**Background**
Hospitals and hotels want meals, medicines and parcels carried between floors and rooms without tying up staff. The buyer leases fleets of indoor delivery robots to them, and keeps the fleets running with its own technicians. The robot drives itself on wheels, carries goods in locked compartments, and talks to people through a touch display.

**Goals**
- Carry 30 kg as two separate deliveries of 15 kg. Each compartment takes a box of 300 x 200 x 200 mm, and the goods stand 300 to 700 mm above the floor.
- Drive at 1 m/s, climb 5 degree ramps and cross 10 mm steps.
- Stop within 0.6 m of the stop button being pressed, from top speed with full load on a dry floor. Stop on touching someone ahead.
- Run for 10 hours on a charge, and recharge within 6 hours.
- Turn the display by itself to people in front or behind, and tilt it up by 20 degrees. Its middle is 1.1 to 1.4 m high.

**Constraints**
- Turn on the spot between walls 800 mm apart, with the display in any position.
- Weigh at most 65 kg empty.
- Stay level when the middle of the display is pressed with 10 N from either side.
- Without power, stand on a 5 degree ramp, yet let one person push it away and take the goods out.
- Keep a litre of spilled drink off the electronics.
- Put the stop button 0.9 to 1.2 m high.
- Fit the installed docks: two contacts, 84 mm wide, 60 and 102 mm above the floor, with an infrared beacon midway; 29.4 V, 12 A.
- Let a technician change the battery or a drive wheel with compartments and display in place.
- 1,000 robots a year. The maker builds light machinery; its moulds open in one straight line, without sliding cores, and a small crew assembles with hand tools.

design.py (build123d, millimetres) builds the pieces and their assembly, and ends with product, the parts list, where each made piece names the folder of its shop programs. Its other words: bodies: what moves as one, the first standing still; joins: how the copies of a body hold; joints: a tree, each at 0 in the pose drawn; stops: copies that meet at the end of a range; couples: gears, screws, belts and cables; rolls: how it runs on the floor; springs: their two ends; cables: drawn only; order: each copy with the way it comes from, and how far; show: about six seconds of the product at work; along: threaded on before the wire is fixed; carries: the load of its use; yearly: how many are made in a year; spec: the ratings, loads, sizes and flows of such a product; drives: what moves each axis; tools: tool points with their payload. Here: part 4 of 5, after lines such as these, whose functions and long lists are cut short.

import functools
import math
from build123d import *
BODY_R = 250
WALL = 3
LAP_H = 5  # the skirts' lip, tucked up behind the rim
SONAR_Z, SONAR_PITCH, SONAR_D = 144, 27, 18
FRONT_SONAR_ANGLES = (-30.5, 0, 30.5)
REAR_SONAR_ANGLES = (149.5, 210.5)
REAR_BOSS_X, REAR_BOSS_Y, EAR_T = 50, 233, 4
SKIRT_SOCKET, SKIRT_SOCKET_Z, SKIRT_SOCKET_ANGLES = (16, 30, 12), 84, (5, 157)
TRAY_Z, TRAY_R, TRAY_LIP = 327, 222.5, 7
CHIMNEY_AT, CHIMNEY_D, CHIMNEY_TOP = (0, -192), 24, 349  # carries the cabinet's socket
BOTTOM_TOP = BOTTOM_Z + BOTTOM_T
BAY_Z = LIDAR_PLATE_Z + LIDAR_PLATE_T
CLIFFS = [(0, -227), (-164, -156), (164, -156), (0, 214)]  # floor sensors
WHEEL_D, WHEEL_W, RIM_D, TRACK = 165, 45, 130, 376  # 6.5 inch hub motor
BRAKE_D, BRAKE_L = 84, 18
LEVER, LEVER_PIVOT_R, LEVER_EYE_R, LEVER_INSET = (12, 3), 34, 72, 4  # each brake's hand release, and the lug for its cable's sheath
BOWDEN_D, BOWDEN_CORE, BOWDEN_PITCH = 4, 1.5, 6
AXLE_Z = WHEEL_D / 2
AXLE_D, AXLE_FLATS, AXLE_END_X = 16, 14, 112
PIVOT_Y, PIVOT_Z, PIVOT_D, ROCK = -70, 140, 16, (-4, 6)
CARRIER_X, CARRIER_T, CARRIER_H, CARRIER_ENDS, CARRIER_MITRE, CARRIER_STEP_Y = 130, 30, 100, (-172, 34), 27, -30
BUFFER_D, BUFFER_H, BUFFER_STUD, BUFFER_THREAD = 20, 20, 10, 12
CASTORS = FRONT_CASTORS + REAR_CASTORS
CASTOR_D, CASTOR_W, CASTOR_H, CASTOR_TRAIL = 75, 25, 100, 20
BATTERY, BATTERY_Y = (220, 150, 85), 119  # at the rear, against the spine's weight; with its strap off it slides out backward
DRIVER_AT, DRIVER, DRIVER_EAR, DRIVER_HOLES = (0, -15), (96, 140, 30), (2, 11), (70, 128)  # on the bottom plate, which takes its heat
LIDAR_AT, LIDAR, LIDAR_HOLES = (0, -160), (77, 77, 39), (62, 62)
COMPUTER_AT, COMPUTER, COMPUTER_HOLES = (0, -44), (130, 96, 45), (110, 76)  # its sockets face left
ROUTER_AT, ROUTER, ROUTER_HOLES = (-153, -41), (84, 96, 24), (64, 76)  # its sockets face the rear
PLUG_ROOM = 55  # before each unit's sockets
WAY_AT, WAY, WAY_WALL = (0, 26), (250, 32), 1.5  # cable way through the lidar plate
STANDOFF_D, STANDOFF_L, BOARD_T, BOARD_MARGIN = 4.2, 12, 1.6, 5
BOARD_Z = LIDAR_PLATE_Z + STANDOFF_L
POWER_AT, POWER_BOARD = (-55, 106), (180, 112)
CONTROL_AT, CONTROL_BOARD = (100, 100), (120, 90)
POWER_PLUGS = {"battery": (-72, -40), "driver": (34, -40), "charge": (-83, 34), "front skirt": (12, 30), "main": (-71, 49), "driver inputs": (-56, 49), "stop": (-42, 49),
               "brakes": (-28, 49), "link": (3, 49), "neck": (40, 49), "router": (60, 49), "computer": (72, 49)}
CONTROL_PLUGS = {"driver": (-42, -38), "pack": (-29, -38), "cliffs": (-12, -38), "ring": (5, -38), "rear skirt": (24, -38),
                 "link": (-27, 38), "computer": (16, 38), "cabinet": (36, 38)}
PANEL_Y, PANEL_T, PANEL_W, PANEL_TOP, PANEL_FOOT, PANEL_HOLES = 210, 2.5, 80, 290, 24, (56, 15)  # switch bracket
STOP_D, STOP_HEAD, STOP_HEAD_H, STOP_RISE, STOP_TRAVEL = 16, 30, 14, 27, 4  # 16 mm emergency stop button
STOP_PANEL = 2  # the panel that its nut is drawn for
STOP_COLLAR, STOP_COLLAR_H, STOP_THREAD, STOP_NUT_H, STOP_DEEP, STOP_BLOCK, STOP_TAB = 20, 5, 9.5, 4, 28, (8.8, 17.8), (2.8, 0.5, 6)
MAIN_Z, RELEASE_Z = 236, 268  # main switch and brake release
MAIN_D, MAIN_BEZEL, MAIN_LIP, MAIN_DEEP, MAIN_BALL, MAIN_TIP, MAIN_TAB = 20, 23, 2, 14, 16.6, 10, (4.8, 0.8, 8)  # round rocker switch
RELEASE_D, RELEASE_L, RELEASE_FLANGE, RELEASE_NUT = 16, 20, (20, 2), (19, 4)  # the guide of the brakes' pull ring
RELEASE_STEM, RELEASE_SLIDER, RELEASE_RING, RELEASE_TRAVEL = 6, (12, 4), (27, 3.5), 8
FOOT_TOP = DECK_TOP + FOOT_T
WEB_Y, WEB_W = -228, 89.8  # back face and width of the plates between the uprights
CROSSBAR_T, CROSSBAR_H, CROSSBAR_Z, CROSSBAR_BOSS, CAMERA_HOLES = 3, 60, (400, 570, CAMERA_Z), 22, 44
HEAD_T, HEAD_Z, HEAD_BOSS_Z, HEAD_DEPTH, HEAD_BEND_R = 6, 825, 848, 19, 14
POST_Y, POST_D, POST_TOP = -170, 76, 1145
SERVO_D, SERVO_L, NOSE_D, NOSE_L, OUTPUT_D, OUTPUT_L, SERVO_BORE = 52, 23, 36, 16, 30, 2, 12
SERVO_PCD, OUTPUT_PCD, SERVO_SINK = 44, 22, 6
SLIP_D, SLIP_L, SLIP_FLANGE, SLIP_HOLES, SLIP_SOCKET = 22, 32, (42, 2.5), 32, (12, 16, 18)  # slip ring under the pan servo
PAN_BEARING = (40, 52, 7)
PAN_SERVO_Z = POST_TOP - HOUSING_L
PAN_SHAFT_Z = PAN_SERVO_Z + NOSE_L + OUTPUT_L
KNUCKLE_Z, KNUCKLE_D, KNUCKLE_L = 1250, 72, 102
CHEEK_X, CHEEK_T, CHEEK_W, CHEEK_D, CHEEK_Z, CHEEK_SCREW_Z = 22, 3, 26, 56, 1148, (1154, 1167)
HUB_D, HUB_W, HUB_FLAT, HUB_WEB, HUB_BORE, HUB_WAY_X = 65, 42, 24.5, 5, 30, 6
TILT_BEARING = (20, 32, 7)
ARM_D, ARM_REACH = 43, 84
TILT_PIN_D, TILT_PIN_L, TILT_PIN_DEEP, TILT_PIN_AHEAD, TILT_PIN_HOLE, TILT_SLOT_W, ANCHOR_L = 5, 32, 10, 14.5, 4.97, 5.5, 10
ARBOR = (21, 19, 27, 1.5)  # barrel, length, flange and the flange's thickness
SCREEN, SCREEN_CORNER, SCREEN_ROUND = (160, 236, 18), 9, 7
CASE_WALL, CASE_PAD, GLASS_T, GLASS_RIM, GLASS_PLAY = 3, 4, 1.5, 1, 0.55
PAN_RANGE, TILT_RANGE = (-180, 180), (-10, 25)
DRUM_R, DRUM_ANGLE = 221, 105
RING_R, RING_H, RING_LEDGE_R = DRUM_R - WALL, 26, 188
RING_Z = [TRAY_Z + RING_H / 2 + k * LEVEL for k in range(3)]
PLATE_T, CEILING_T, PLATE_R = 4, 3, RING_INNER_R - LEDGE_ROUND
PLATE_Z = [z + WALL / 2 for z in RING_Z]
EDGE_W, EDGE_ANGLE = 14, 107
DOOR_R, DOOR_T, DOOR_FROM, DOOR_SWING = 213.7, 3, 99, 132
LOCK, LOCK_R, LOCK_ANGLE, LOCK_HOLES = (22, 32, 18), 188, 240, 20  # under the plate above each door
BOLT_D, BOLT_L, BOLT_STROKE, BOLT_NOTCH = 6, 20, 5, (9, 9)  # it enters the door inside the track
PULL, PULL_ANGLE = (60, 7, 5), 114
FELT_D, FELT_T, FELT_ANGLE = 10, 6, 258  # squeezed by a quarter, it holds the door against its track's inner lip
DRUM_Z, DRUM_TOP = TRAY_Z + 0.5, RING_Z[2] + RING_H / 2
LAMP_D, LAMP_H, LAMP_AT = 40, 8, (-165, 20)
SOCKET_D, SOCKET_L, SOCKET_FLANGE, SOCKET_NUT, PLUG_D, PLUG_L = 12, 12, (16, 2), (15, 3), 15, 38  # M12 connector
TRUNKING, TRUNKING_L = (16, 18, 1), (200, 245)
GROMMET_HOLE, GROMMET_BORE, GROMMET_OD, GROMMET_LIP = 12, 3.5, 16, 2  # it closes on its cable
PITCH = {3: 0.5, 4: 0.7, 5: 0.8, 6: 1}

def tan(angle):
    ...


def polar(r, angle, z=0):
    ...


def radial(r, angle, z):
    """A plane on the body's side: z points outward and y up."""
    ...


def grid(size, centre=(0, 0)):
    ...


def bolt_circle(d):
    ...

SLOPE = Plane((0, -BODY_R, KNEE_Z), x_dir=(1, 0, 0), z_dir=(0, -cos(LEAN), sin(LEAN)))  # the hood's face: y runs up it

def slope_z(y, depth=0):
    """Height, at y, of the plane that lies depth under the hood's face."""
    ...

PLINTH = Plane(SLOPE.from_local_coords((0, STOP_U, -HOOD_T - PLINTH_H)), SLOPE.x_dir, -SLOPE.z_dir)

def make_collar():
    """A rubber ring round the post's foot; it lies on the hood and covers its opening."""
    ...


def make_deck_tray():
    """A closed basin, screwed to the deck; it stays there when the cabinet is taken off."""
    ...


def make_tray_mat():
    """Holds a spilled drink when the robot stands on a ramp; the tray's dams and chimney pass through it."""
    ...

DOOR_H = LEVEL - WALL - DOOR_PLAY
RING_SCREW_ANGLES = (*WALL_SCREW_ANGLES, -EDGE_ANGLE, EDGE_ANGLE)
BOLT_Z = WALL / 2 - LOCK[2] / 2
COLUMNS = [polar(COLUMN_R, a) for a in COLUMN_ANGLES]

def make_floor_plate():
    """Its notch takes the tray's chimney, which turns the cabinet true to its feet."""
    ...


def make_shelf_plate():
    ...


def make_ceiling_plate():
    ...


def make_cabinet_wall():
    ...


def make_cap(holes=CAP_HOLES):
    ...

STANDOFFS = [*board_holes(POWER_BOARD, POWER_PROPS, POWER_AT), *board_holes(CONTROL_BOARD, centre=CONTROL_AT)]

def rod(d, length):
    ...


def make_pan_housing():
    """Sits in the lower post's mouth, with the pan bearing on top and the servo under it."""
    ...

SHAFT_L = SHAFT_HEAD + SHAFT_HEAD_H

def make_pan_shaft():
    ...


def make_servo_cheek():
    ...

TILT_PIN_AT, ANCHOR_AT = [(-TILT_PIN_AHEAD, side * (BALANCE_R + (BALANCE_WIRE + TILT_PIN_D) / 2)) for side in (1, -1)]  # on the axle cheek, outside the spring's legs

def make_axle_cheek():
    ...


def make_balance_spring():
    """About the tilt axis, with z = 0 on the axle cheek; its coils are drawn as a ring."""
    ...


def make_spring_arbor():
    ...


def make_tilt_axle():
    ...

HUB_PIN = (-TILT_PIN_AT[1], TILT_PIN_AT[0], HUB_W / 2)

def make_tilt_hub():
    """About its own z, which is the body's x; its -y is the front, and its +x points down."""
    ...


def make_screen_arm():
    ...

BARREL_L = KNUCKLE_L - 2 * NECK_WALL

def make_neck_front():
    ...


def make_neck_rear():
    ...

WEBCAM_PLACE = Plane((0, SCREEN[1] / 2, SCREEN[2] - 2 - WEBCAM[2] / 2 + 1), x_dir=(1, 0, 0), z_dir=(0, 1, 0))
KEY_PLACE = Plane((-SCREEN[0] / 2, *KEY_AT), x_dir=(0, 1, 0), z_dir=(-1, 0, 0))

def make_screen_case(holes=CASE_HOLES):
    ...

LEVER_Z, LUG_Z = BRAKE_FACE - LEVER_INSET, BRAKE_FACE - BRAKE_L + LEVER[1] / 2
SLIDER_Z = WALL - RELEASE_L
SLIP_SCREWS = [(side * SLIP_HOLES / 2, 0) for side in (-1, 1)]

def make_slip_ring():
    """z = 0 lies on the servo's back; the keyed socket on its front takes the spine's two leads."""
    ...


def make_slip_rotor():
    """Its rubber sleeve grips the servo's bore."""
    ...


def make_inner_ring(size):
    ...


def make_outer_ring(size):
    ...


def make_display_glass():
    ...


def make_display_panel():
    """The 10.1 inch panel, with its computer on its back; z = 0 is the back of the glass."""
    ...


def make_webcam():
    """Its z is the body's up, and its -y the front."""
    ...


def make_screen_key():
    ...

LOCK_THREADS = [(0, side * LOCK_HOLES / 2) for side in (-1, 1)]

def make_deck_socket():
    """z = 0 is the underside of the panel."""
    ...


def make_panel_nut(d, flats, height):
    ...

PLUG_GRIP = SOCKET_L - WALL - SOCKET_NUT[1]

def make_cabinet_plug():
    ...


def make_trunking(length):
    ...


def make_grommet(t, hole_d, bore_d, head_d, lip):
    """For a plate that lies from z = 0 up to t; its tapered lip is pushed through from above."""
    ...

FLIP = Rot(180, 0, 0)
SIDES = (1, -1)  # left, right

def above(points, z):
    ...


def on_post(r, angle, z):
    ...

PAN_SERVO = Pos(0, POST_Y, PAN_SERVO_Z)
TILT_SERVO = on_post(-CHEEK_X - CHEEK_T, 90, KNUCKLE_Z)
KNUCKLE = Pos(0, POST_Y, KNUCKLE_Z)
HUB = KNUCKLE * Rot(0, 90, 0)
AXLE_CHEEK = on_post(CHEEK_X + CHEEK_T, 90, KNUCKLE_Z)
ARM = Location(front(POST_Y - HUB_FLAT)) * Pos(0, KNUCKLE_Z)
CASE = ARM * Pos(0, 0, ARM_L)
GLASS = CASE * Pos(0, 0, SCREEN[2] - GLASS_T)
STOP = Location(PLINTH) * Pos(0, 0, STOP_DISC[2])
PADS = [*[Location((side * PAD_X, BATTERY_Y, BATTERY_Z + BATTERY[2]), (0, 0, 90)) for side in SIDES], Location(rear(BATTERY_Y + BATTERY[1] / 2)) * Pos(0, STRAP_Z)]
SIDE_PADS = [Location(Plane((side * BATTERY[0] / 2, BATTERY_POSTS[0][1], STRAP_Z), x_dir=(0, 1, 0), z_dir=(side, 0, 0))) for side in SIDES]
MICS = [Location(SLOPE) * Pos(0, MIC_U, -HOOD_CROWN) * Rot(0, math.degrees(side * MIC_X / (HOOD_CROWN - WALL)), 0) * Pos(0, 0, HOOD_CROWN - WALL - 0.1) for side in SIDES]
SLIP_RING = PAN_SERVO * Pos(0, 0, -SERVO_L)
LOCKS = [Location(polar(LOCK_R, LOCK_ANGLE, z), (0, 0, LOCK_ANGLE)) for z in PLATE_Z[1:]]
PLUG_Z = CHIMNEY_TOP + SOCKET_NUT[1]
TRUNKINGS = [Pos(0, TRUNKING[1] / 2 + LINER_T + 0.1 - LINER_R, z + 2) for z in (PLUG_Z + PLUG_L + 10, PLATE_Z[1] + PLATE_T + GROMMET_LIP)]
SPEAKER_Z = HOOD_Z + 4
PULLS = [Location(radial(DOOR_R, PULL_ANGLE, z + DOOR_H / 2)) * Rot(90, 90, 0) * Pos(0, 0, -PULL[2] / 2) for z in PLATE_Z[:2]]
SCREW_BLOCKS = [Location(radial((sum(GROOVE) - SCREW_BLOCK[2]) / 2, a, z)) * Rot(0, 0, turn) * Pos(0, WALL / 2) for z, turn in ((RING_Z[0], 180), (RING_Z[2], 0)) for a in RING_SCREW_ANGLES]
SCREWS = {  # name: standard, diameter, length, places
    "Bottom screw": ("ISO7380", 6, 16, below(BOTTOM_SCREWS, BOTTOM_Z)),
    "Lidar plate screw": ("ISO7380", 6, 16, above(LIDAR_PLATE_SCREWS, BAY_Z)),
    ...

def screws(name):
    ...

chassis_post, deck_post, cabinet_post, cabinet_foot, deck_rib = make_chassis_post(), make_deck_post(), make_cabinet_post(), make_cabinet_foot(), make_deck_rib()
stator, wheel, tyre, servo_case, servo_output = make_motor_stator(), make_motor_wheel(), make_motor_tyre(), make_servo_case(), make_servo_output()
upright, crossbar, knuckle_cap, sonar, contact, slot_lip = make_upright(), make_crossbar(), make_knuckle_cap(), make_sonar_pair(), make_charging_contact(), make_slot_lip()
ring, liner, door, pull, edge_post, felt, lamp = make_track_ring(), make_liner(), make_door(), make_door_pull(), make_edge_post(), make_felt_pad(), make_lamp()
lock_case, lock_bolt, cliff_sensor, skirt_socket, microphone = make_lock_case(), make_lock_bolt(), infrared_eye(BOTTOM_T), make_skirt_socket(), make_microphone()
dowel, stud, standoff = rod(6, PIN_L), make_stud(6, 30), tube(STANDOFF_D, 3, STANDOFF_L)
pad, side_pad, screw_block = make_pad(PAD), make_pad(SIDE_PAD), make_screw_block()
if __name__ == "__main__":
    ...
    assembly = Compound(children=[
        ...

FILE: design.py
        *[place * microphone for place in MICS],  # Microphone
        Location() * make_collar(),  # Collar-1
        Pos(0, POST_Y, POST_TOP) * make_pan_housing(),  # Pan housing-1
        *[place * servo_case for place in (PAN_SERVO, TILT_SERVO)],  # Servo case
        *[place * servo_output for place in (PAN_SERVO, TILT_SERVO)],  # Servo output
        SLIP_RING * make_slip_ring(),  # Slip ring-1
        SLIP_RING * make_slip_rotor(),  # Slip ring rotor-1
        Pos(0, POST_Y, POST_TOP - PAN_BEARING[2]) * make_outer_ring(PAN_BEARING),  # Pan bearing outer-1

        Pos(0, POST_Y, POST_TOP - PAN_BEARING[2]) * make_inner_ring(PAN_BEARING),  # Pan bearing inner-1
        Pos(0, POST_Y, PAN_SHAFT_Z) * make_pan_shaft(),  # Pan shaft-1
        on_post(CHEEK_X + CHEEK_T, -90, KNUCKLE_Z) * make_servo_cheek(),  # Servo cheek-1
        AXLE_CHEEK * make_axle_cheek(),  # Axle cheek-1
        AXLE_CHEEK * Pos(*ANCHOR_AT, -CHEEK_T) * rod(TILT_PIN_D, ANCHOR_L),  # Anchor pin-1
        AXLE_CHEEK * make_balance_spring(),  # Balance spring-1
        AXLE_CHEEK * Pos(0, 0, ARBOR[1]) * FLIP * make_spring_arbor(),  # Spring arbor-1
        on_post(-CHEEK_X, -90, KNUCKLE_Z) * make_tilt_axle(),  # Tilt axle-1
        HUB * make_tilt_hub(),  # Tilt hub-1
        HUB * Pos(HUB_PIN) * Pos(0, 0, -TILT_PIN_DEEP) * rod(TILT_PIN_D, TILT_PIN_L),  # Tilt pin-1
        HUB * Pos(0, 0, HUB_W / 2 - TILT_BEARING[2]) * make_outer_ring(TILT_BEARING),  # Tilt bearing outer-1
        HUB * Pos(0, 0, HUB_W / 2 - TILT_BEARING[2]) * make_inner_ring(TILT_BEARING),  # Tilt bearing inner-1
        KNUCKLE * make_neck_front(),  # Neck front-1
        KNUCKLE * make_neck_rear(),  # Neck rear-1
        *[on_post(BARREL_L / 2, side * 90, KNUCKLE_Z) * Rot(0, 0, 90 - side * 90) * knuckle_cap for side in SIDES],  # Knuckle cap
        ARM * make_screen_arm(),  # Screen arm-1
        CASE * make_screen_case(),  # Screen case-1
        GLASS * make_display_glass(),  # Display glass-1
        GLASS * make_display_panel(),  # Display panel-1
        CASE * Location(WEBCAM_PLACE) * make_webcam(),  # Webcam-1
        CASE * Location(KEY_PLACE) * make_screen_key(),  # Screen key-1
        Location() * make_deck_tray(),  # Deck tray-1
        Pos(0, 0, TRAY_Z) * make_tray_mat(),  # Tray mat-1
        Pos(*CHIMNEY_AT, CHIMNEY_TOP - WALL) * make_deck_socket(),  # Deck socket-1
        Pos(*CHIMNEY_AT, CHIMNEY_TOP) * make_panel_nut(SOCKET_D, *SOCKET_NUT),  # Socket nut-1
        Pos(*CHIMNEY_AT, PLUG_Z) * make_cabinet_plug(),  # Cabinet plug-1
        *[Pos(0, 0, z) * ring for z in RING_Z],  # Track ring
        *[place * screw_block for place in SCREW_BLOCKS],  # Screw block
        Pos(0, 0, PLATE_Z[0]) * make_floor_plate(),  # Floor plate-1
        Pos(0, 0, PLATE_Z[1]) * make_shelf_plate(),  # Shelf plate-1
        Pos(*CHIMNEY_AT, PLATE_Z[1]) * make_grommet(PLATE_T, GROMMET_HOLE, GROMMET_BORE, GROMMET_OD, GROMMET_LIP),  # Shelf grommet-1
        TRUNKINGS[0] * make_trunking(TRUNKING_L[0]),  # Lower trunking-1
        TRUNKINGS[1] * make_trunking(TRUNKING_L[1]),  # Upper trunking-1
        *[place * lock_case for place in LOCKS],  # Lock case
        *[place * lock_bolt for place in LOCKS],  # Lock bolt
        Pos(0, 0, PLATE_Z[2]) * make_ceiling_plate(),  # Ceiling plate-1
        *[place * cabinet_post for z in PLATE_Z[:2] for place in above(COLUMNS, z + PLATE_T)],  # Cabinet post
        *[place * stud for place in above(COLUMNS, PLATE_Z[1] + PLATE_T / 2 + 15)],  # Cabinet stud
        *[Pos(0, 0, z + PLATE_T) * liner for z in PLATE_Z[:2]],  # Liner
        *[Pos(0, 0, z) * door for z in PLATE_Z[:2]],  # Door
        *[place * pull for place in PULLS],  # Door pull
        *[Location(radial(RING_R - FELT_T, FELT_ANGLE, z + DOOR_H / 2)) * felt for z in PLATE_Z[:2]],  # Felt pad
        *[Pos(*LAMP_AT, z) * lamp for z in PLATE_Z[1:]],  # Lamp
        Location() * make_cabinet_wall(),  # Cabinet wall-1
        *[Location(radial(DRUM_R, side * EDGE_ANGLE, DRUM_Z)) * edge_post for side in SIDES],  # Edge post
        Location() * make_cap(),  # Cap-1
        *screws("Bottom screw"),  # Bottom screw
        *screws("Lidar plate screw"),  # Lidar plate screw
        *screws("Deck post screw"),  # Deck post screw
        *screws("Deck screw"),  # Deck screw
        *screws("Beam screw"),  # Beam screw
        *screws("Battery post screw"),  # Battery post screw
        *screws("Castor arm screw"),  # Castor arm screw
        *screws("Rocker screw"),  # Rocker screw
        *screws("Rocker set screw"),  # Rocker set screw
        *screws("Castor screw"),  # Castor screw
        *screws("Strap screw"),  # Strap screw
        *screws("Clamp screw"),  # Clamp screw
        *screws("Driver screw"),  # Driver screw
        *screws("Unit screw"),  # Unit screw
        *screws("Board screw"),  # Board screw
        *screws("Bracket screw"),  # Bracket screw
        *screws("Skirt screw"),  # Skirt screw
        *screws("Rim screw"),  # Rim screw
        *screws("Foot screw"),  # Foot screw
        *screws("Cabinet foot screw"),  # Cabinet foot screw
        *screws("Tray screw"),  # Tray screw
        *screws("Cabinet screw"),  # Cabinet screw
        *screws("Ceiling screw"),  # Ceiling screw
        *screws("Floor screw"),  # Floor screw
        *screws("Ring screw"),  # Ring screw
        *screws("Lock screw"),  # Lock screw
        *screws("Cap screw"),  # Cap screw
        *screws("Lower wall screw"),  # Lower wall screw
        *screws("Upper wall screw"),  # Upper wall screw
        *screws("Spine screw"),  # Spine screw
        *screws("Hood screw"),  # Hood screw
        *screws("Contact screw"),  # Contact screw
        *screws("Terminal screw"),  # Terminal screw
        *screws("Camera screw"),  # Camera screw
        *screws("Housing screw"),  # Housing screw
        *screws("Pan servo screw"),  # Pan servo screw
        *screws("Slip ring screw"),  # Slip ring screw
        *screws("Tilt servo screw"),  # Tilt servo screw
        *screws("Shaft screw"),  # Shaft screw
        *screws("Hub screw"),  # Hub screw
        *screws("Cheek screw"),  # Cheek screw
        *screws("Axle screw"),  # Axle screw
        *screws("Arm screw"),  # Arm screw
        *screws("Screen screw"),  # Screen screw
        *screws("Neck screw"),  # Neck screw
        *screws("Neck cover screw"),  # Neck cover screw
    ])


# ================================================================ product
def many(name, last, first=1):
    return [f"{name}-{k}" for k in range(first, last + 1)]


def all_screws(name):
    return many(name, len(SCREWS[name][3]))


def made(name, material, finish, **words):
    return {name: {"folder": name.lower().replace(" ", "_"), "material": material, "finish": finish, **words}}


def bought(name, unit, finish, material, grams, **words):
    return {name: {"bought": unit, "finish": finish, "material": material, "grams": grams, **words}}


def female(d, places, z0, z1):
    return [{"male": False, "d": d, "pitch": PITCH[d], "from": [x, y, z0], "to": [x, y, z1]} for x, y in places]


def put(copies, way=None, travel=40):
    copies = [copies] if isinstance(copies, str) else copies
    return {"put": copies, "from": list(way), "travel": travel} if way else {"put": copies}


def drive_in(name, last=None, first=1, travel=None):
    """Steps that put screws in, each along its own axis."""
    _, _, length, places = SCREWS[name]
    ways = {}
    for k in range(first, (last or len(places)) + 1):
        ways.setdefault(tuple(round(v, 4) + 0.0 for v in Plane(places[k - 1]).z_dir), []).append(f"{name}-{k}")
    return [put(copies, way, travel or length + 2) for way, copies in ways.items()]


def group(name, *steps):
    return {"group": name, "steps": list(steps)}


UP, DOWN, FRONT, REAR, LEFT, RIGHT = (0, 0, 1), (0, 0, -1), (0, -1, 0), (0, 1, 0), (1, 0, 0), (-1, 0, 0)
WHITE, BLACK, BLACK_METAL, ANODISED, ALLOY = "#eceae6 plastic", "#141416 plastic", "#141416 paint", "black anodised", "aluminium"
STEEL, STRONG_STEEL, BAR, SHEET = "mild steel S235", "structural steel S355", "aluminium 6061-T6", "aluminium 5052-H32"
HUB_MOTOR = "servo hub motor 6.5 inch, 24 V 200 W, 6 N m, 18 N m peak, with encoder, solid tyre and 4 N m spring-applied brake with hand release"
SERVO = "hollow-shaft servo actuator 52 mm, 24 V 30 W, 36:1, 2.3 N m, 6.9 N m peak, with driver and absolute encoder, RS-485"
CASTOR = "swivel castor, top plate 60 x 60, 75 x 25 polyurethane, offset 20, 60 kg"
STOP_UNIT = "emergency stop button 16 mm, 30 mm head, twist release, 2 NC"
ROCKER = "round rocker switch, hole 20, on-off, 10 A 250 V"
RELEASE_UNIT = "twin Bowden cable with pull ring, spring return, M16 x 1 panel guide, stroke 8"
SLIP_UNIT = "capsule slip ring 22 mm with flange and keyed socket, 100 Mbit Ethernet and 6 x 3 A"
LOCK_UNIT = "solenoid cabinet bolt 12 V 4 W, spring-closed, stroke 5, with a switch on its bolt"
SOCKET_UNIT = "M12 panel socket, 8 poles, IP67"
DISPLAY = "10.1 inch touch display with its computer, 12 V 12 W"
THIN_BEARING = "thin-section ball bearing 6808-2RS, 40 x 52 x 7"
HANDS = ("left", "right")
DOORS, BOLTS = ("lower door", "upper door"), ("lower lock", "upper lock")

PIECES = {
    **made("Front skirt", "ABS", WHITE), **made("Rear skirt", "ABS", WHITE), **made("Spine shell", "ABS", WHITE), **made("Rear rim", "ABS", WHITE), **made("Hood", "ABS", WHITE),
    **made("Spine back", "ABS", BLACK), **made("Hood back", "ABS", BLACK), **made("Deck tray", "ABS", BLACK), **made("Track ring", "ABS", BLACK), **made("Cap", "ABS", "#3c3b38 paint"),
    **made("Neck front", "ABS", BLACK), **made("Neck rear", "ABS", BLACK), **made("Knuckle cap", "ABS", BLACK), **made("Screen case", "ABS", BLACK),
    **made("Rear flap", "silicone", "#8d9094 plastic"), **made("Collar", "rubber EPDM", "black rubber"),
    **made("Camera window", "acrylic", "#0c0c10 plastic"), **made("Battery pad", "foam", "black foam"), **made("Side pad", "foam", "black foam"), **made("Battery mat", "rubber EPDM", "black rubber"), **made("Tray mat", "foam", "black foam"),
    **made("Cabinet wall", "ABS", "#dedbd8 plastic"), **made("Liner", "ABS", BLACK), **made("Edge post", BAR, ANODISED), **made("Slot lip", "ABS", BLACK),
    **made("Door", "acrylic", "#1b1d26 plastic"), **made("Door pull", "acrylic", "clear"),
    **made("Bottom plate", STEEL, "zinc steel"), **made("Deck plate", STRONG_STEEL, BLACK_METAL), **made("Deck rib", STEEL, BLACK_METAL), **made("Lidar plate", SHEET, ANODISED),
    **made("Floor plate", SHEET, "#d8d8d6 paint"), **made("Shelf plate", SHEET, "#d8d8d6 paint"), **made("Ceiling plate", SHEET, "#d8d8d6 paint"),
    **made("Castor arm", STRONG_STEEL, "zinc steel"), **made("Battery tray", STEEL, "zinc steel"), **made("Castor post", BAR, ALLOY), **made("Screw block", "ABS", BLACK),
    **made("Battery strap", STEEL, "zinc steel"), **made("Switch bracket", STEEL, "zinc steel"), **made("Axle clamp", STRONG_STEEL, "zinc steel"),
    **made("Chassis post", BAR, ALLOY), **made("Deck post", BAR, ANODISED), **made("Cabinet post", BAR, ALLOY), **made("Cabinet foot", BAR, ALLOY), **made("Battery post", BAR, ALLOY),
    **made("Wheel carrier", BAR, ALLOY), **made("Rocker post", BAR, ALLOY), **made("Rocker shaft", "stainless steel 303", "stainless steel"), **made("Charging contact", "brass C260", "brass"),
    **made("Spine foot", STEEL, BLACK_METAL), **made("Upright", STEEL, BLACK_METAL), **made("Crossbar", STEEL, BLACK_METAL), **made("Head plate", STRONG_STEEL, BLACK_METAL), **made("Lower post", STEEL, BLACK_METAL),
    **made("Pan housing", BAR, ANODISED), **made("Pan shaft", BAR, ANODISED), **made("Tilt hub", BAR, ANODISED), **made("Screen arm", BAR, ANODISED), **made("Tilt axle", "stainless steel 303", "stainless steel"),
    **made("Servo cheek", STRONG_STEEL, "zinc steel"), **made("Axle cheek", STRONG_STEEL, "zinc steel"),
    **made("Balance spring", "spring steel", "blackened steel"), **made("Spring arbor", BAR, ALLOY),
    **made("Power board", "FR4", "green"), **made("Control board", "FR4", "green"),
    **bought("Motor stator", HUB_MOTOR, "steel", "steel", 2100), **bought("Motor wheel", HUB_MOTOR, BLACK_METAL, "aluminium", 1300), **bought("Motor tyre", HUB_MOTOR, "black rubber", "rubber", 400),
    **bought("Brake lever", HUB_MOTOR, "zinc steel", "steel", 13),
    **bought("Castor plate", CASTOR, "zinc steel", "steel", 86), **bought("Castor fork", CASTOR, "zinc steel", "steel", 140), **bought("Castor wheel", CASTOR, "black rubber", "rubber", 87),
    **bought("Rocker bush", "flanged plain bush 16 x 18 x 12, flange 24, plastic", "dark grey plastic", "PA6", 1.22),
    **bought("Nose buffer", "cylindrical rubber buffer 25 x 17, 70 Shore A, stud M6 x 10", "black rubber", "rubber", 20, threads=[{"male": True, "d": 6, "pitch": 1, "from": [0, 0, 0], "to": [0, 0, -BUFFER_STUD]}]),
    **bought("Rocker buffer", "domed rubber buffer 20 x 20, stud M6 x 10", "black rubber", "rubber", 12, threads=[{"male": True, "d": 6, "pitch": 1, "from": [0, 0, 0], "to": [0, 0, -BUFFER_STUD]}]),
    **bought("Rocker washer", "washer DIN 440 M6, 6.6 x 22 x 2", "zinc steel", "steel", 5.4),
    **bought("Battery", "lithium battery pack 25.9 V 45 Ah with protection board, thermistor, charge switch and RS-485, 60 A", "#2458a8 plastic", "plastic", 5400),
    **bought("Wheel driver", "two-channel hub servo driver 24 V, 2 x 15 A, 2 x 30 A peak, CAN, with quick-stop and forward-limit inputs", BLACK_METAL, "aluminium", 430),
    **bought("Lidar", "2D lidar 25 m, 5 V 2.5 W, USB", BLACK, "plastic", 190, threads=female(3, grid(LIDAR_HOLES), 0, 6)),
    **bought("Computer", "fanless navigation computer 12 V 25 W", "#2b2d31 paint", "aluminium", 720, threads=female(3, grid(COMPUTER_HOLES), 0, 6)),
    **bought("Router", "5G router 12 V 6 W", "#2b2d31 paint", "aluminium", 240, threads=female(3, grid(ROUTER_HOLES), 0, 6)),
    **bought("Depth camera", "depth camera module 5 V 2.5 W, USB", BLACK, "aluminium", 45, threads=female(3, [(side * CAMERA_HOLES / 2, 0) for side in SIDES], 0, 6)),
    **bought("Speaker", "loudspeaker 40 mm, 4 ohm 3 W", BLACK, "steel", 14),
    **bought("Microphone", "wired electret microphone in a rubber boot, 7 x 3", BLACK, "aluminium", 0.3),
    **bought("Antenna", "adhesive 5G antenna 50 x 20", BLACK, "plastic", 4),
    **bought("Sonar pair", "ultrasonic range sensor, two sealed heads, 5 V 0.1 W", WHITE, "plastic", 22),
    **bought("Bumper", "pressure-sensitive safety edge 16 x 10, self-adhesive, normally closed contact 30 V 2 A", "black rubber", "rubber", 120),
    **bought("Light ring", "LED neon strip 6 x 7, blue, 5 V 4 W, self-adhesive", "#5aa8ff plastic", "silicone", 70),
    **bought("Lamp", "LED puck lamp 40 mm, blue, 5 V 1 W, self-adhesive", "#9cc8ff plastic", "plastic", 10),
    **bought("Dock sensor", "infrared docking receiver with two status LEDs, 5 V 0.2 W", BLACK, "plastic", 12),
    **bought("Dock eye", "infrared distance sensor 8 mm, 5 V 0.1 W", BLACK, "plastic", 2),
    **bought("Cliff sensor", "infrared floor sensor 8 mm, 5 V 0.1 W", BLACK, "plastic", 2),
    **bought("Skirt socket", "keyed, latching cable socket, 2 poles of 20 A and 8 of 3 A, on an adhesive mount", BLACK, "plastic", 5),
    **bought("Ring terminal", "insulated crimp ring terminal M3, 2.5 mm2", "tin", "copper", 0.7),
    **bought("Terminal washer", "spring lock washer M3, DIN 127 B, 3.1 x 6.2 x 0.8", "zinc steel", "spring steel", 0.1),
    **bought("Deck socket", SOCKET_UNIT, "nickel", "brass", 12, threads=[{"male": True, "d": SOCKET_D, "pitch": 1, "from": [0, 0, 0], "to": [0, 0, SOCKET_L]}]),
    **bought("Socket nut", SOCKET_UNIT, "nickel", "brass", 2, threads=[{"male": False, "d": SOCKET_D, "pitch": 1, "from": [0, 0, 0], "to": [0, 0, SOCKET_NUT[1]]}]),
    **bought("Cabinet plug", "M12 cable plug, 8 poles, IP67", BLACK, "plastic", 12, threads=[{"male": False, "d": SOCKET_D, "pitch": 1, "from": [0, 0, 0], "to": [0, 0, PLUG_GRIP]}]),
    **bought("Lock case", LOCK_UNIT, BLACK_METAL, "steel", 42, threads=female(3, LOCK_THREADS, 0, -5.7)), **bought("Lock bolt", LOCK_UNIT, "steel", "steel", 5),
    **bought("Slip ring", SLIP_UNIT, BLACK, "plastic", 25), **bought("Slip ring rotor", SLIP_UNIT, BLACK, "plastic", 5),
    **bought("Screen key", "sealed dome key 7 mm", "#2b2d31 plastic", "plastic", 0.3),
    **bought("Stop disc", "legend plate for a 16 mm emergency stop button, plain yellow, 45 mm", "yellow plastic", "plastic", 1),
    **bought("Stop switch", STOP_UNIT, BLACK, "pa6", 5, threads=[{"male": True, "d": STOP_D, "pitch": 1, "from": [0, 0, -STOP_THREAD], "to": [0, 0, -0.5]}]),
    **bought("Stop button", STOP_UNIT, "red plastic", "pa6", 6), **bought("Stop contacts", STOP_UNIT, "grey plastic", "pa6", 5),
    **bought("Stop nut", STOP_UNIT, "grey plastic", "pa6", 1.5, threads=[{"male": False, "d": STOP_D, "pitch": 1, "from": [0, 0, 0.1 - STOP_PANEL - STOP_NUT_H], "to": [0, 0, -STOP_PANEL]}]),
    **bought("Main switch", ROCKER, BLACK, "pa6", 4.1), **bought("Main rocker", ROCKER, BLACK, "pc", 1.6),
    **bought("Release guide", RELEASE_UNIT, "zinc steel", "steel", 24, threads=[{"male": True, "d": RELEASE_D, "pitch": 1, "from": [0, 0, -RELEASE_L], "to": [0, 0, -0.5]}]),
    **bought("Release pull", RELEASE_UNIT, "red paint", "steel", 13),
    **bought("Release nut", RELEASE_UNIT, "zinc steel", "steel", 3.5, threads=[{"male": False, "d": RELEASE_D, "pitch": 1, "from": [0, 0, 0], "to": [0, 0, RELEASE_NUT[1]]}]),
    **bought("Servo case", SERVO, ANODISED, "aluminium", 190, threads=female(3, SLIP_SCREWS, -SERVO_L, 7 - SERVO_L)),
    **bought("Servo output", SERVO, "steel", "steel", 50, threads=female(3, bolt_circle(OUTPUT_PCD), NOSE_L + OUTPUT_L, NOSE_L + OUTPUT_L - 7)),
    **bought("Pan bearing outer", THIN_BEARING, "steel", "steel", 21), **bought("Pan bearing inner", THIN_BEARING, "steel", "steel", 12),
    **bought("Display glass", DISPLAY, "#08080a plastic", "glass", 135), **bought("Display panel", DISPLAY, "steel", "aluminium", 290),
    **bought("Webcam", "USB camera module with microphones, 5 V 1 W", BLACK, "plastic", 20),
    **bought("Shelf grommet", "sealing rubber grommet for a 12 mm hole, cable 3.5, 4 mm panel", "black rubber", "rubber", 1, flexible=True),
    **bought("Deck grommet", "push-in rubber grommet for a 24 mm hole, bore 20, 9 mm panel", "black rubber", "rubber", 2, flexible=True),
    **bought("Post grommet", "push-in rubber grommet for an 18 mm hole, bore 15, 3 mm panel", "black rubber", "rubber", 0.8, flexible=True),
    **bought("Lower trunking", "self-adhesive cable trunking 16 x 18, 200 long", BLACK, "PVC", 18), **bought("Upper trunking", "self-adhesive cable trunking 16 x 18, 245 long", BLACK, "PVC", 22),
    **bought("Edge guard", "rubber edge guard strip for a 4 mm panel, 540 long", "black rubber", "rubber", 11, flexible=True),
    **bought("Felt pad", "self-adhesive felt pad 10 x 6", "dark grey felt", "felt", 0.1),
    "Tilt bearing outer": {"bought": "BEARING 6804"}, "Tilt bearing inner": {"bought": "BEARING 6804"},
    "Standoff": {"bought": "STANDOFF M3x12"}, "Battery pin": {"bought": "ISO2338 6x16"}, "Cabinet stud": {"bought": "ROD M6x30"},
    "Tilt pin": {"bought": f"ISO2338 {TILT_PIN_D}x{TILT_PIN_L}"}, "Anchor pin": {"bought": f"ISO2338 {TILT_PIN_D}x{ANCHOR_L}"},
    **{name: {"bought": f"{standard} {'M' if standard.startswith('ISO') else ''}{d}x{length}"} for name, (standard, d, length, _) in SCREWS.items()},
}

BODIES = {
    "base": ["Bottom plate-1"],
    **{f"{hand} carrier": [f"Wheel carrier-{k}", f"Castor arm-{k}", f"Castor plate-{k}", f"Axle clamp-{k}", f"Motor stator-{k}",
                           *[copy for name, n in (("Clamp screw", 2), ("Rocker bush", 2), ("Nose buffer", 1), ("Rocker buffer", 1), ("Castor arm screw", 4), ("Castor screw", 4)) for copy in many(name, n * k, n * (k - 1) + 1)]]
       for k, hand in enumerate(HANDS, 1)},
    **{f"{hand} wheel": [f"Motor wheel-{k}", f"Motor tyre-{k}"] for k, hand in enumerate(HANDS, 1)},
    **{f"{hand} brake lever": [f"Brake lever-{k}"] for k, hand in enumerate(HANDS, 1)},
    **{f"castor fork {k}": [f"Castor fork-{k}"] for k in range(1, 5)},
    **{f"castor wheel {k}": [f"Castor wheel-{k}"] for k in range(1, 5)},
    "neck": ["Servo output-1", "Slip ring rotor-1", "Pan bearing inner-1", "Pan shaft-1", "Servo cheek-1", "Axle cheek-1", "Tilt axle-1", "Tilt bearing inner-1", "Servo case-2", "Neck front-1", "Neck rear-1", *many("Knuckle cap", 2),
             "Anchor pin-1", "Balance spring-1", "Spring arbor-1", *[copy for name in ("Shaft screw", "Cheek screw", "Axle screw", "Tilt servo screw", "Neck screw", "Neck cover screw") for copy in all_screws(name)]],
    "screen": ["Servo output-2", "Tilt hub-1", "Tilt pin-1", "Tilt bearing outer-1", "Screen arm-1", "Screen case-1", "Display glass-1", "Display panel-1", "Webcam-1", "Screen key-1",
               *[copy for name in ("Hub screw", "Arm screw", "Screen screw") for copy in all_screws(name)]],
    **{door: [f"Door-{k}", f"Door pull-{k}"] for k, door in enumerate(DOORS, 1)},
    **{lock: [f"Lock bolt-{k}"] for k, lock in enumerate(BOLTS, 1)},
    "stop button": ["Stop button-1"],
    "main rocker": ["Main rocker-1"],
    "release pull": ["Release pull-1"],
}

JOINS = [
    *[[f"Upright-{k}", other, "weld"] for k in (1, 2) for other in ("Spine foot-1", *many("Crossbar", 3), "Head plate-1")],
    ["Lower post-1", "Head plate-1", "weld"],
    *[[copy, "Deck plate-1", "weld"] for copy in many("Deck rib", 2)],
    *[[f"Rocker bush-{k}", f"Wheel carrier-{(k + 1) // 2}", "press"] for k in range(1, 5)], ["Slip ring rotor-1", "Servo output-1", "press"],
    ["Tilt pin-1", "Tilt hub-1", "press"], ["Anchor pin-1", "Axle cheek-1", "press"],
    *[[copy, "Bottom plate-1", "glue"] for copy in many("Cliff sensor", len(CLIFFS))], *[[copy, "Hood-1", "glue"] for copy in many("Microphone", 2)],
    ["Skirt socket-1", "Front skirt-1", "glue"], ["Skirt socket-2", "Rear skirt-1", "glue"],
    *[[copy, "Battery tray-1", "press"] for copy in many("Battery pin", 2)], ["Battery mat-1", "Battery-1", "glue"], ["Tray mat-1", "Deck tray-1", "glue"],
    *[[copy, "Lidar plate-1", "press"] for copy in many("Standoff", len(STANDOFFS))],
    *[[f"Sonar pair-{k}", "Front skirt-1" if k <= len(FRONT_SONAR_ANGLES) else "Rear skirt-1", "glue"] for k in range(1, 6)],
    ["Dock eye-1", "Rear skirt-1", "glue"], ["Rear flap-1", "Rear skirt-1", "snap"], ["Edge guard-1", "Lidar plate-1", "snap"], ["Main switch-1", "Switch bracket-1", "snap"],
    ["Bumper-1", "Front skirt-1", "glue"], ["Light ring-1", "Bottom plate-1", "glue"], ["Camera window-1", "Spine shell-1", "glue"], ["Speaker-1", "Head plate-1", "glue"],
    ["Slot lip-1", "Front skirt-1", "glue"], ["Slot lip-2", "Front skirt-1", "glue"], *[[copy, "Battery-1", "glue"] for copy in many("Battery pad", len(PADS)) + many("Side pad", len(SIDE_PADS))], ["Antenna-1", "Hood back-1", "glue"], ["Collar-1", "Lower post-1", "press"],
    # Retaining compound. The tilt bearing slides in its hub, so that axle and bearing come out to bare the hub's screws.
    ["Pan bearing outer-1", "Pan housing-1", "glue"], ["Pan bearing inner-1", "Pan shaft-1", "glue"], ["Tilt bearing inner-1", "Tilt axle-1", "glue"],
    *[[f"Screw block-{k}", "Track ring-1" if k <= len(RING_SCREW_ANGLES) else "Track ring-3", "glue"] for k in range(1, len(SCREW_BLOCKS) + 1)],
    *[[copy, "Neck rear-1", "glue"] for copy in many("Knuckle cap", 2)],
    ["Display glass-1", "Screen case-1", "glue"], ["Webcam-1", "Screen case-1", "glue"], ["Screen key-1", "Screen case-1", "glue"],
    *[[f"Door pull-{k}", f"Door-{k}", "glue"] for k in (1, 2)],
    *[[f"Liner-{k}", f"Track ring-{k}", "glue"] for k in (1, 2)],
    *[[copy, "Cabinet wall-1", "glue"] for copy in many("Felt pad", 2)],
    ["Post grommet-1", "Lower post-1", "snap"], ["Deck grommet-1", "Deck plate-1", "snap"], ["Shelf grommet-1", "Shelf plate-1", "snap"], ["Lower trunking-1", "Liner-1", "glue"], ["Upper trunking-1", "Liner-2", "glue"],
    ["Lamp-1", "Shelf plate-1", "glue"], ["Lamp-2", "Ceiling plate-1", "glue"],
]

LEVER_RATIO = math.degrees(1 / (LEVER_EYE_R - LEVER_PIVOT_R))
JOINTS = [
    *[{"name": f"{hand} suspension", "type": "hinge", "on": "base", "moves": f"{hand} carrier", "at": [side * CARRIER_X, PIVOT_Y, PIVOT_Z], "axis": LEFT, "range": ROCK} for hand, side in zip(HANDS, SIDES)],
    *[{"name": f"{hand} wheel", "type": "hinge", "on": f"{hand} carrier", "moves": f"{hand} wheel", "at": [side * TRACK / 2, 0, AXLE_Z], "axis": LEFT} for hand, side in zip(HANDS, SIDES)],
    *[{"name": f"castor swivel {k}", "type": "hinge", "on": body, "moves": f"castor fork {k}", "at": [*at, CASTOR_H], "axis": UP}
      for k, (at, body) in enumerate(zip(CASTORS, ("left carrier", "right carrier", "base", "base")), 1)],
    *[{"name": f"castor wheel {k}", "type": "hinge", "on": f"castor fork {k}", "moves": f"castor wheel {k}", "at": [x, y + CASTOR_TRAIL, CASTOR_D / 2], "axis": LEFT} for k, (x, y) in enumerate(CASTORS, 1)],
    {"name": "pan", "type": "hinge", "on": "base", "moves": "neck", "at": [0, POST_Y, POST_TOP], "axis": UP, "range": PAN_RANGE},
    {"name": "tilt", "type": "hinge", "on": "neck", "moves": "screen", "at": [0, POST_Y, KNUCKLE_Z], "axis": RIGHT, "range": TILT_RANGE},
    *[{"name": lock, "type": "slide", "on": "base", "moves": lock, "at": polar(LOCK_R, LOCK_ANGLE, z + BOLT_Z), "axis": polar(-1, LOCK_ANGLE), "range": [0, BOLT_STROKE]} for lock, z in zip(BOLTS, RING_Z[1:])],
    *[{"name": door, "type": "hinge", "on": "base", "moves": door, "at": [0, 0, PLATE_Z[k - 1]], "axis": UP, "range": [0, DOOR_SWING], "after": {lock: BOLT_STROKE}, "holds_by": [f"Felt pad-{k}", f"Door-{k}"]}
      for k, (door, lock) in enumerate(zip(DOORS, BOLTS), 1)],
    {"name": "stop button", "type": "slide", "on": "base", "moves": "stop button", "at": tuple(STOP.position), "axis": tuple(SLOPE.z_dir), "range": [0, STOP_TRAVEL], "holds_by": ["Stop switch-1", "Stop button-1"]},
    {"name": "main switch", "type": "hinge", "on": "base", "moves": "main rocker", "at": [0, PANEL_Y, MAIN_Z], "axis": LEFT, "range": [0, 2 * MAIN_TIP], "holds_by": ["Main switch-1", "Main rocker-1"]},
    # The brakes are free only while the ring is pulled.
    {"name": "brake release", "type": "slide", "on": "base", "moves": "release pull", "at": [0, PANEL_Y, RELEASE_Z], "axis": REAR, "range": [0, RELEASE_TRAVEL], "holds_by": "hand"},
    *[{"name": f"{hand} brake lever", "type": "hinge", "on": f"{hand} carrier", "moves": f"{hand} brake lever", "at": [side * (TRACK / 2 + LEVER_Z), 0, AXLE_Z + LEVER_PIVOT_R], "axis": [0, -side, 0],
       "range": [0, RELEASE_TRAVEL * LEVER_RATIO]} for hand, side in zip(HANDS, SIDES)],
]

STOPS = [
    *[{"joint": f"{hand} suspension", "at": at, "between": [f"{name}-{k}", "Lidar plate-1"]} for k, hand in enumerate(HANDS, 1) for name, at in zip(("Nose buffer", "Rocker buffer"), ROCK)],
    *[{"joint": door, "at": at, "between": [f"Door-{k}", f"Track ring-{k}"]} for k, door in enumerate(DOORS, 1) for at in (0, DOOR_SWING)],
    *[{"joint": "tilt", "at": at, "between": ["Tilt pin-1", "Axle cheek-1"]} for at in TILT_RANGE],
]


def rocker_steps(k, way):
    return [group(f"carrier {k}", put(f"Wheel carrier-{k}"), put(f"Rocker bush-{2 * k - 1}", LEFT, 15), put(f"Rocker bush-{2 * k}", RIGHT, 15), put(f"Nose buffer-{k}", UP, 15),
                  put(f"Rocker buffer-{k}", UP, 15), put(f"Castor arm-{k}", DOWN), *drive_in("Castor arm screw", 4 * k, 4 * k - 3)),
            put(f"Rocker post-{k}", way, 60), put(f"@carrier {k}", way, 140), put(f"Rocker washer-{k}", way, 10)]


def lock_steps(k):
    return [put([f"Lock case-{k}", f"Lock bolt-{k}"], polar(-1, LOCK_ANGLE)), *drive_in("Lock screw", 2 * k, 2 * k - 1), put(f"Lamp-{k}", DOWN)]


def contact_steps(k):
    return [group(f"contact {k}", put(f"Charging contact-{k}"), put(f"Ring terminal-{k}", UP, 10), put(f"Terminal washer-{k}", UP, 10), *drive_in("Terminal screw", k, k)), put(f"@contact {k}", FRONT)]


def sonar_steps(first, angles):
    return [put(f"Sonar pair-{k}", polar(-1, a), 15) for k, a in enumerate(angles, first)]

def level_steps(k):
    """A level is built on the bench, and pushed up into the cabinet's wall."""
    plate = [put(many("Screw block", 6), DOWN, 15), put("Floor plate-1", UP)] if k == 1 else [put("Shelf plate-1", UP), put("Shelf grommet-1", UP, 10), *lock_steps(1)]
    return [{"put": [f"Felt pad-{k}"], "path": [polar(-20, FELT_ANGLE), (60, 0, 0), (0, 320, 0)]},
            group(f"door {k}", put(f"Door-{k}"), put(f"Door pull-{k}", polar(1, PULL_ANGLE), 10)),
            group(f"level {k}", put(f"Track ring-{k}"), *plate, *drive_in("Ring screw", 4 * k, 4 * k - 3), put(f"Liner-{k}", UP),
                  put(("Lower trunking-1", "Upper trunking-1")[k - 1], REAR), put(f"@door {k}", UP, 300)),
            put(f"@level {k}", DOWN, 600)]


ORDER = [
    put("Bottom plate-1"), put("Light ring-1", UP, 20), put(many("Cliff sensor", len(CLIFFS)), UP, 15), put("Wheel driver-1", UP, 180), *drive_in("Driver screw"),
    group("rockers", put("Rocker shaft-1"), *rocker_steps(1, LEFT), *rocker_steps(2, RIGHT), *drive_in("Rocker screw"), *drive_in("Rocker set screw")), put("@rockers", UP),
    put(many("Castor post", 4) + many("Chassis post", 5), UP, 180), *drive_in("Bottom screw"),
    group("battery tray", put("Battery tray-1"), put(many("Battery pin", 2), UP, 15), put(many("Battery post", 2), UP), *drive_in("Battery post screw")), put("@battery tray", UP, 140), *drive_in("Beam screw"),
    *[put([f"Castor {part}-{k}" for part in ("plate", "fork", "wheel")], DOWN, 110) for k in range(1, 5)], *drive_in("Castor screw"),
    group("electronics", put("Lidar plate-1"), put(many("Standoff", len(STANDOFFS)), DOWN, 15), put("Edge guard-1", UP, 10),
          put(["Lidar-1", "Computer-1", "Router-1"], UP), *drive_in("Unit screw"),
          put(many("Deck post", 6), UP), *drive_in("Deck post screw"), put("Switch bracket-1", UP), *drive_in("Bracket screw"),
          put(["Main switch-1", "Main rocker-1"], REAR, 30), put(["Release guide-1", "Release pull-1"], REAR, 30), put("Release nut-1", FRONT, 20)),
    put("@electronics", UP, 60), *drive_in("Lidar plate screw"), put(["Power board-1", "Control board-1"], UP, 110), *drive_in("Board screw"),
    group("battery", put("Battery-1"), put("Battery mat-1", DOWN), put(many("Battery pad", 2), UP), put("Battery pad-3", REAR), put("Side pad-1", LEFT), put("Side pad-2", RIGHT)),
    put("@battery", REAR, 210), put("Battery strap-1", REAR, 120), *drive_in("Strap screw"),
    *[put([f"{part}-{k}" for part in ("Motor stator", "Motor wheel", "Motor tyre", "Brake lever")], DOWN, 170) for k in (1, 2)], put(many("Axle clamp", 2), DOWN, 60), *drive_in("Clamp screw", travel=60),
    group("spine", put("Spine foot-1"), put(many("Upright", 2), UP), put(many("Crossbar", 3), FRONT), put("Head plate-1", UP, 80), put("Lower post-1", UP), {"put": ["Post grommet-1"], "path": [[0, -8, 0], [0, -20, 20]]},
          put("Depth camera-1", FRONT), *drive_in("Camera screw"), put("Speaker-1", FRONT),
          group("deck", put("Deck plate-1"), put(many("Deck rib", 2), DOWN), put(many("Cabinet foot", 4), UP), *drive_in("Cabinet foot screw")), put("@deck", DOWN), *drive_in("Foot screw"), put("Deck grommet-1", UP, 15)),
    # The spine's leads are tied to its frame on the bench, and plugged in from the open sides.
    put("@spine", UP, 60), *drive_in("Deck screw"),
    group("tray", put("Deck tray-1"), put("Deck socket-1", DOWN, 50), put("Socket nut-1", UP, 15), put("Tray mat-1", UP)), {"put": ["@tray"], "path": [[0, 0, 26], [0, 520, 0]]}, *drive_in("Tray screw"),
    group("spine shell", put("Spine shell-1"), put("Camera window-1", FRONT, 10)), put("@spine shell", FRONT, 300), *drive_in("Rim screw", 4, travel=60),
    {"put": ["Spine back-1"], "path": [[0, 15, 0], [0, 0, 10], [0, 60, 0]]}, *drive_in("Spine screw"),
    group("hood", put("Hood-1"), put(many("Microphone", 2), tuple(PLINTH.z_dir))), put("@hood", UP, 300),
    group("hood back", put("Hood back-1"), put("Antenna-1", tuple(SLOPE.z_dir), 20), put("Stop disc-1", tuple(PLINTH.z_dir), 10), put(["Stop switch-1", "Stop button-1"], tuple(PLINTH.z_dir)),
          put("Stop nut-1", tuple(SLOPE.z_dir), 30), put("Stop contacts-1", tuple(SLOPE.z_dir), 20)),
    put("@hood back", REAR, 80), *drive_in("Hood screw"), put("Collar-1", UP, 200),
    # The slip ring's own thin leads are threaded up through the neck as it is built; their small board plugs pass every bore.
    group("tilt joint", put("Servo cheek-1"), put(["Servo case-2", "Servo output-2"], RIGHT), *drive_in("Tilt servo screw"),
          group("tilt hub", put("Tilt hub-1"), put("Tilt pin-1", LEFT, 15)), put("@tilt hub", LEFT), *drive_in("Hub screw"),
          put(["Tilt bearing outer-1", "Tilt bearing inner-1"], LEFT, 15), put("Tilt axle-1", LEFT, 15)),
    group("neck", put("Pan housing-1"), put(["Servo case-1", "Servo output-1"], DOWN), *drive_in("Pan servo screw"), put(["Pan bearing outer-1", "Pan bearing inner-1"], UP, 15),
          put(["Slip ring-1", "Slip ring rotor-1"], DOWN), *drive_in("Slip ring screw"),
          put("Pan shaft-1", UP), *drive_in("Shaft screw"), put("@tilt joint", RIGHT, 80), group("axle cheek", put("Axle cheek-1"), put("Anchor pin-1", LEFT, 10)), put("@axle cheek", LEFT), *drive_in("Cheek screw"),
          put("Balance spring-1", LEFT), put("Spring arbor-1", LEFT), *drive_in("Axle screw"),
          put("Neck rear-1", REAR, 60), put("Neck front-1", FRONT, 60), *drive_in("Neck screw"), *drive_in("Neck cover screw"), put("Knuckle cap-1", LEFT, 15), put("Knuckle cap-2", RIGHT, 15),
          put("Screen arm-1", FRONT), *drive_in("Arm screw"), put("Screen case-1", FRONT), *drive_in("Screen screw"), put("Webcam-1", UP, 10), put("Screen key-1", RIGHT, 10),
          put(["Display glass-1", "Display panel-1"], FRONT, 30)),
    put("@neck", UP, 100), *drive_in("Housing screw"),
    group("cabinet", put("Track ring-3"), put(many("Screw block", 12, 7), UP, 15), put("Ceiling plate-1", UP), put(many("Cabinet post", 8, 5), DOWN), *drive_in("Ceiling screw"), put(many("Cabinet stud", 4), DOWN), *lock_steps(2),
          put("Cabinet wall-1", DOWN), *[put(f"Edge post-{k}", polar(1, side * EDGE_ANGLE), 10) for k, side in enumerate(SIDES, 1)], *drive_in("Upper wall screw"),
          put("Cap-1", UP), *drive_in("Cap screw", travel=600), *level_steps(2), put(many("Cabinet post", 4), DOWN, 300), *level_steps(1), *drive_in("Floor screw"), *drive_in("Lower wall screw")),
    put("Rear rim-1", REAR, 260), *drive_in("Rim screw", 8, 5, travel=60),
    group("rear skirt", put("Rear skirt-1"), *sonar_steps(4, REAR_SONAR_ANGLES), *contact_steps(1), *contact_steps(2), put(["Dock sensor-1", "Dock eye-1", "Skirt socket-2"], FRONT), *drive_in("Contact screw"),
          put("Rear flap-1", REAR, 15)),
    {"put": ["@rear skirt"], "path": [[0, 0, -LAP_H - 1], [0, 260, 0]]},
    group("front skirt", put("Front skirt-1"), *sonar_steps(1, FRONT_SONAR_ANGLES), put(many("Slot lip", 2), REAR, 240), put("Skirt socket-1", REAR), put("Bumper-1", FRONT, 60)),
    {"put": ["@front skirt"], "path": [[0, 0, -LAP_H - 1], [0, -300, 0]]}, *drive_in("Skirt screw"),
    # The cabinet goes onto the finished base: leaning back, in under the hood, and down onto its feet.
    # A pin in the release hole frees its lower door, through which it is screwed down and plugged in.
    {"put": ["@cabinet"], "turn": {"at": [0, RING_R, TRAY_Z], "axis": RIGHT, "angle": 5}, "path": [[0, 0, 24], [0, 520, 0]]},
    *[{"put": copies, "path": [[0, 0, lift], [0, 460, 0]]} for copies, lift in ((all_screws("Cabinet screw"), 30), (["Cabinet plug-1"], 9))],
]


def cable(d, colour, *route, radius=None):
    """A route is its corners, each rounded to the radius, or to 3.4 diameters; a name in it says which body carries the corners that follow."""
    body, corners = "base", []
    for entry in route:
        if isinstance(entry, str):
            body = entry
        else:
            corners.append((body, Vector(entry)))
    ways = [(b - a).normalized() for (_, a), (_, b) in zip(corners, corners[1:])]
    through = []
    for (body, at), before, after in zip(corners, [ways[0], *ways], [*ways, ways[-1]]):
        reach = (radius or 3.4 * d) * tan(before.get_angle(after) / 2)
        for point, way in [(at - before * reach, before), (at + after * reach, after)][: 1 + (reach > 0.01)]:
            through.append([body, [round(v, 2) for v in point], [round(v, 4) for v in way]])
    return {"d": d, "finish": f"{colour} rubber", "through": through}


def rise(board, plug, z, pin=0):
    """From a board's plug straight up to z."""
    at, plugs = {"power": (POWER_AT, POWER_PLUGS), "control": (CONTROL_AT, CONTROL_PLUGS)}[board]
    x, y = at[0] + plugs[plug][0] + pin, at[1] + plugs[plug][1]
    return [(x, y, BOARD_Z + BOARD_T), (x, y, z)]


def dive(board, plug, top, z, y=WAY_AT[1], aside=0, pin=0):
    """From a board's plug over to the lidar plate's cable way, and down it to z."""
    start = rise(board, plug, top, pin)
    x = start[0][0] + aside
    return [*start, (x, y, top), (x, y, z)]


def up_the_spine(z, x, lane, y):
    """Forward at z over the lidar, up through the deck's notch at x, and up the spine at lane."""
    return [(x, -95, z), (x, y, z), (x, y, FOOT_TOP + 12), (lane, y, FOOT_TOP + 45)]


def on_slope(x, u, depth=11):
    return tuple(SLOPE.from_local_coords((x, u, -depth)))


def over_the_knee(lane, y, x, depth):
    """From a lane of the spine round the loudspeaker, and onto the head plate's slope at x."""
    return [(lane, y, SPEAKER_Z + 8), (x, KNEE_Y, 912), (x, KNEE_Y, slope_z(KNEE_Y, depth))]


def computer_port(y, z):
    """Out of a socket in the computer's side, with room for its plug, and up to z."""
    return [(PORT_X, y, PORT_Z), (PORT_X + PLUG_ROOM, y, PORT_Z), (PORT_X + PLUG_ROOM, y, z)]


def router_port(x, z):
    y = ROUTER_AT[1] + ROUTER[1] / 2
    return [(x, y, PORT_Z), (x, y + PLUG_ROOM, PORT_Z), (x, y + PLUG_ROOM, z)]


def neck_feed(d, colour, start, notch_x, lane, y, x, z):
    """Up the spine and into the post. One loose turn there lets its plug be drawn out and put into the slip ring."""
    turn = [Vector(polar(25, a, z - (315 - a) / 6.5)) + (0, POST_Y, 0) for a in range(45, 360, 45)]
    return cable(d, colour, *start, *up_the_spine(start[-1][2], notch_x, lane, y), *over_the_knee(lane, y, x, 13.5), on_slope(x, 44, 7.5), (x, POST_Y - 22, 985), (x, POST_Y - 24, z - 54),
                 *turn, (-SLIP_SOCKET[0] / 2, POST_Y - 21, z))


def screen_cable(colour, side):
    """From the slip ring's rotor through both joints' bores to the display."""
    x, hub_x = 2 * side, HUB_WAY_X + 1.9 * side
    return cable(3, colour, "neck", (x, POST_Y - 1, ROTOR_TOP), (x, POST_Y - 1, PAN_SHAFT_Z + SHAFT_L),
                 "screen", (hub_x, POST_Y, KNUCKLE_Z - HUB_D / 2 + 4), (hub_x, POST_Y, KNUCKLE_Z), (hub_x, POST_Y - ARM_REACH - SCREEN[2] + GLASS_T + 4.5, KNUCKLE_Z))


def bowden(hand, side):
    """Sheath and core, from the pull ring's guide down the cable way to a brake's lever."""
    x, lug, eye, end = side * BOWDEN_PITCH / 2, TRACK / 2 + LUG_Z - LEVER[1] / 2, AXLE_Z + LEVER_EYE_R, PANEL_Y - RELEASE_L
    run = ["base", (x, end, RELEASE_Z), (x, 140, RELEASE_Z), (side * AXLE_END_X, 54, RELEASE_Z), f"{hand} carrier", (side * AXLE_END_X, 0, eye), (side * lug, 0, eye)]
    return [cable(BOWDEN_D, "black", *run, radius=30),
            cable(BOWDEN_CORE, "grey", "release pull", (x, PANEL_Y + SLIDER_Z, RELEASE_Z), *run, f"{hand} brake lever", (side * (TRACK / 2 + LEVER_Z), 0, eye), radius=30)]


def level_cables(plate_z):
    """Up the trunking and round the ceiling's edge to a lock, whose plug also feeds the lamp."""
    z = plate_z - 5.5
    return [cable(3.5, "white", (*CHIMNEY_AT, PLUG_Z + PLUG_L), (*CHIMNEY_AT, z), *[polar(180, a, z) for a in (-15, -45, -75)], polar(135, -95, z), polar(150, LOCK_ANGLE, z), polar(LOCK_R - LOCK[1] / 2, LOCK_ANGLE, z)),
            cable(3, "white", polar(178, LOCK_ANGLE + 3.5, z + 2), (LAMP_AT[0], LAMP_AT[1] + LAMP_D / 2, z + 2))]


def sonar_link(a, b):
    return cable(3, "grey", *[tuple(radial(SONAR_BACK + 4, angle, SONAR_Z).from_local_coords((x, 0, 0))) for angle, x in ((a, 11), (b, -11))])


def sonar_feed(angle, socket_angle):
    return cable(3, "grey", polar(SOCKET_R, angle, SONAR_Z - SONAR_PITCH / 2 - 12), polar(SOCKET_R, angle, SKIRT_SOCKET_Z), polar(SOCKET_R, socket_angle - 1.9, SKIRT_SOCKET_Z))


def to_rear_socket(z):
    return [(68, 224, z), polar(SOCKET_R, SKIRT_SOCKET_ANGLES[1] + 1.9, z)]


def rear_skirt_lead(d, colour, start, y, z, angle):
    """Under the battery tray, and in a loop behind it: the skirt is drawn off by 250 mm before it is unplugged."""
    x, _, low = start[-1]
    return cable(d, colour, *start, (x, 90, low), (0, 150, low), (0, y, low), (-85, y, low), (-85, y, z), polar(SOCKET_R, angle, z), polar(SOCKET_R, angle, SOCKET_TOP))


LANE = 41  # the cables' way up the spine, between depth camera and upright
KNEE_Y = WEB_Y - HEAD_T - 2.7
SONAR_BACK = BODY_R - WALL - 12.3
SOCKET_R, SOCKET_TOP = BODY_R - WALL - SKIRT_SOCKET[2] / 2, SKIRT_SOCKET_Z + SKIRT_SOCKET[1] / 2
DRIVER_TOP, PORT_X, PORT_Z, BATTERY_BACK = BOTTOM_TOP + DRIVER[2], COMPUTER_AT[0] + COMPUTER[0] / 2, BAY_Z + 12, BATTERY_Y + BATTERY[1] / 2
SERVO_BACK, EAR_Y = PAN_SERVO_Z - SERVO_L, REAR_BOSS_Y - EAR_T
ROTOR_TOP, SLIP_Z, BRAKE_X = SERVO_BACK + SERVO_BORE / 2, SERVO_BACK - SLIP_L, (TRACK - WHEEL_W - BRAKE_L) / 2

# Each cable is a sheathed bundle with both poles and its signals, but for the charging contacts' two leads, which are single cores, and the two Bowden cables.
# The plugs on boards and units, and the ties and clips on crossbars, head plate and ceilings, aren't drawn
# Rails.
#   Battery, 25.9 V, 45 Ah, 60 A: to the power board by XT60, 2 x 6 mm2.
#   Drive rail, 25.9 V, 40 A fuse, through two 40 A relays in series; the second closes once a resistor has charged the drivers' capacitors. It feeds
#     the wheel driver (XT60, 2 x 6 mm2; 2 x 8 A at the rated 6 N m, 2 x 24 A for 2 s at 18 N m) and, by a 5 A fuse, both neck servos (2 x 1.3 A).
#   Logic rail, 25.9 V, 7.5 A fuse, through the main switch, to the stop loop and three converters:
#     12 V, 5 A: computer and its USB sensors (2.8 A); 12 V, 3 A: display, router and locks (2.3 A); 5 V, 3 A: control board, sensors, light ring and lamps.
#   Stop loop, 25.9 V, 0.9 A, 2 A fuse: one contact of the stop button for each relay's coil. The first also feeds both brakes (2 x 0.4 A), the second the driver's quick-stop input.
#     A 1 kilohm resistor feeds the safety edge (normally closed), which holds the driver's forward-limit input up.
#   Charge rail, 29.4 V, 12 A, 2 x 2.5 mm2: from the two contacts through an ideal diode and a 20 A fuse, so that the contacts are dead away from the dock.
#     With the electronics running, 9.5 A reach the pack, and put a shift's 40.5 Ah back in 4.3 h, or 5 h with the taper.
#   Run time: electronics 66 W, relays, driver and servos 9 W, and for 40% of the time motors 40 W and brakes 20 W: 99 W. Nine tenths of the pack last 10.6 h.
# Drivers and inputs.
#   Hub motors and their encoders: the wheel driver, one cable each; the control board commands it by CAN: 1 m/s and ramps of 0.5 m/s2 on the level, 0.5 m/s on a slope,
#     0.15 m/s within 100 mm of an obstacle. It keeps the ramp for obstacles and quick stops at 1.5 m/s2, less a downward slope's share, so that a stop asks 129 N at most.
#   Stop button, or a break in its lead: the brakes close and the driver brakes the motors at once; a capacitor holds each relay in for about 1.5 s, and then the drives are dead.
#     Loaded, it stands after 0.33 m from 1 m/s, and after 0.19 m down a 5 degree ramp; neither takes more than 0.8 s.
#   Safety edge: the driver stops in the same way, and then turns the wheels backward only, so that the robot backs off what it touched.
#   Relays and brakes: each also has a transistor that the control board holds on. It reads the edge and both contacts, opens the relays once the wheels stand, and waits for a reset on the screen.
#   Neck servos: driver and encoder inside, chained on RS-485 from the control board, by way of the power board and the slip ring.
#     Their current is limited to 1 N m, which is 10 N at the screen's lower edge. Beyond 70 degrees of pan the tilt is kept above 5 degrees, 29 mm clear of the hood.
#   Sonars and the pack's charge, current and temperature (RS-485), the dock's voltage, dock sensor, dock eye, cliff sensors, locks and their switches: the control board,
#     which also switches the lights and carries the inertial sensor. It drives only with both bolts home, and forward only with the display turned to the rear.
#   Lidar, depth camera, loudspeaker, microphones, router, display and control board: the computer. Webcam and key plug into the display.
CABLES = [
    cable(9, "red", *rise("power", "battery", 262), (-55, 230, 262), (-55, 230, 176), (-55, BATTERY_BACK, 176)),
    cable(3, "grey", *rise("control", "pack", 244), (55, 228, 244), (55, 228, 176), (55, BATTERY_BACK, 176)),
    cable(9, "red", *dive("power", "driver", 266, DRIVER_TOP, 20, 44)),
    *[cable(7, "black", f"{hand} carrier", (side * AXLE_END_X, 0, AXLE_Z), (side * 87, 0, AXLE_Z), "base", (side * 87, 0, 140), (side * 45, -45, 140), (side * 45, -45, DRIVER_TOP)) for hand, side in zip(HANDS, SIDES)],
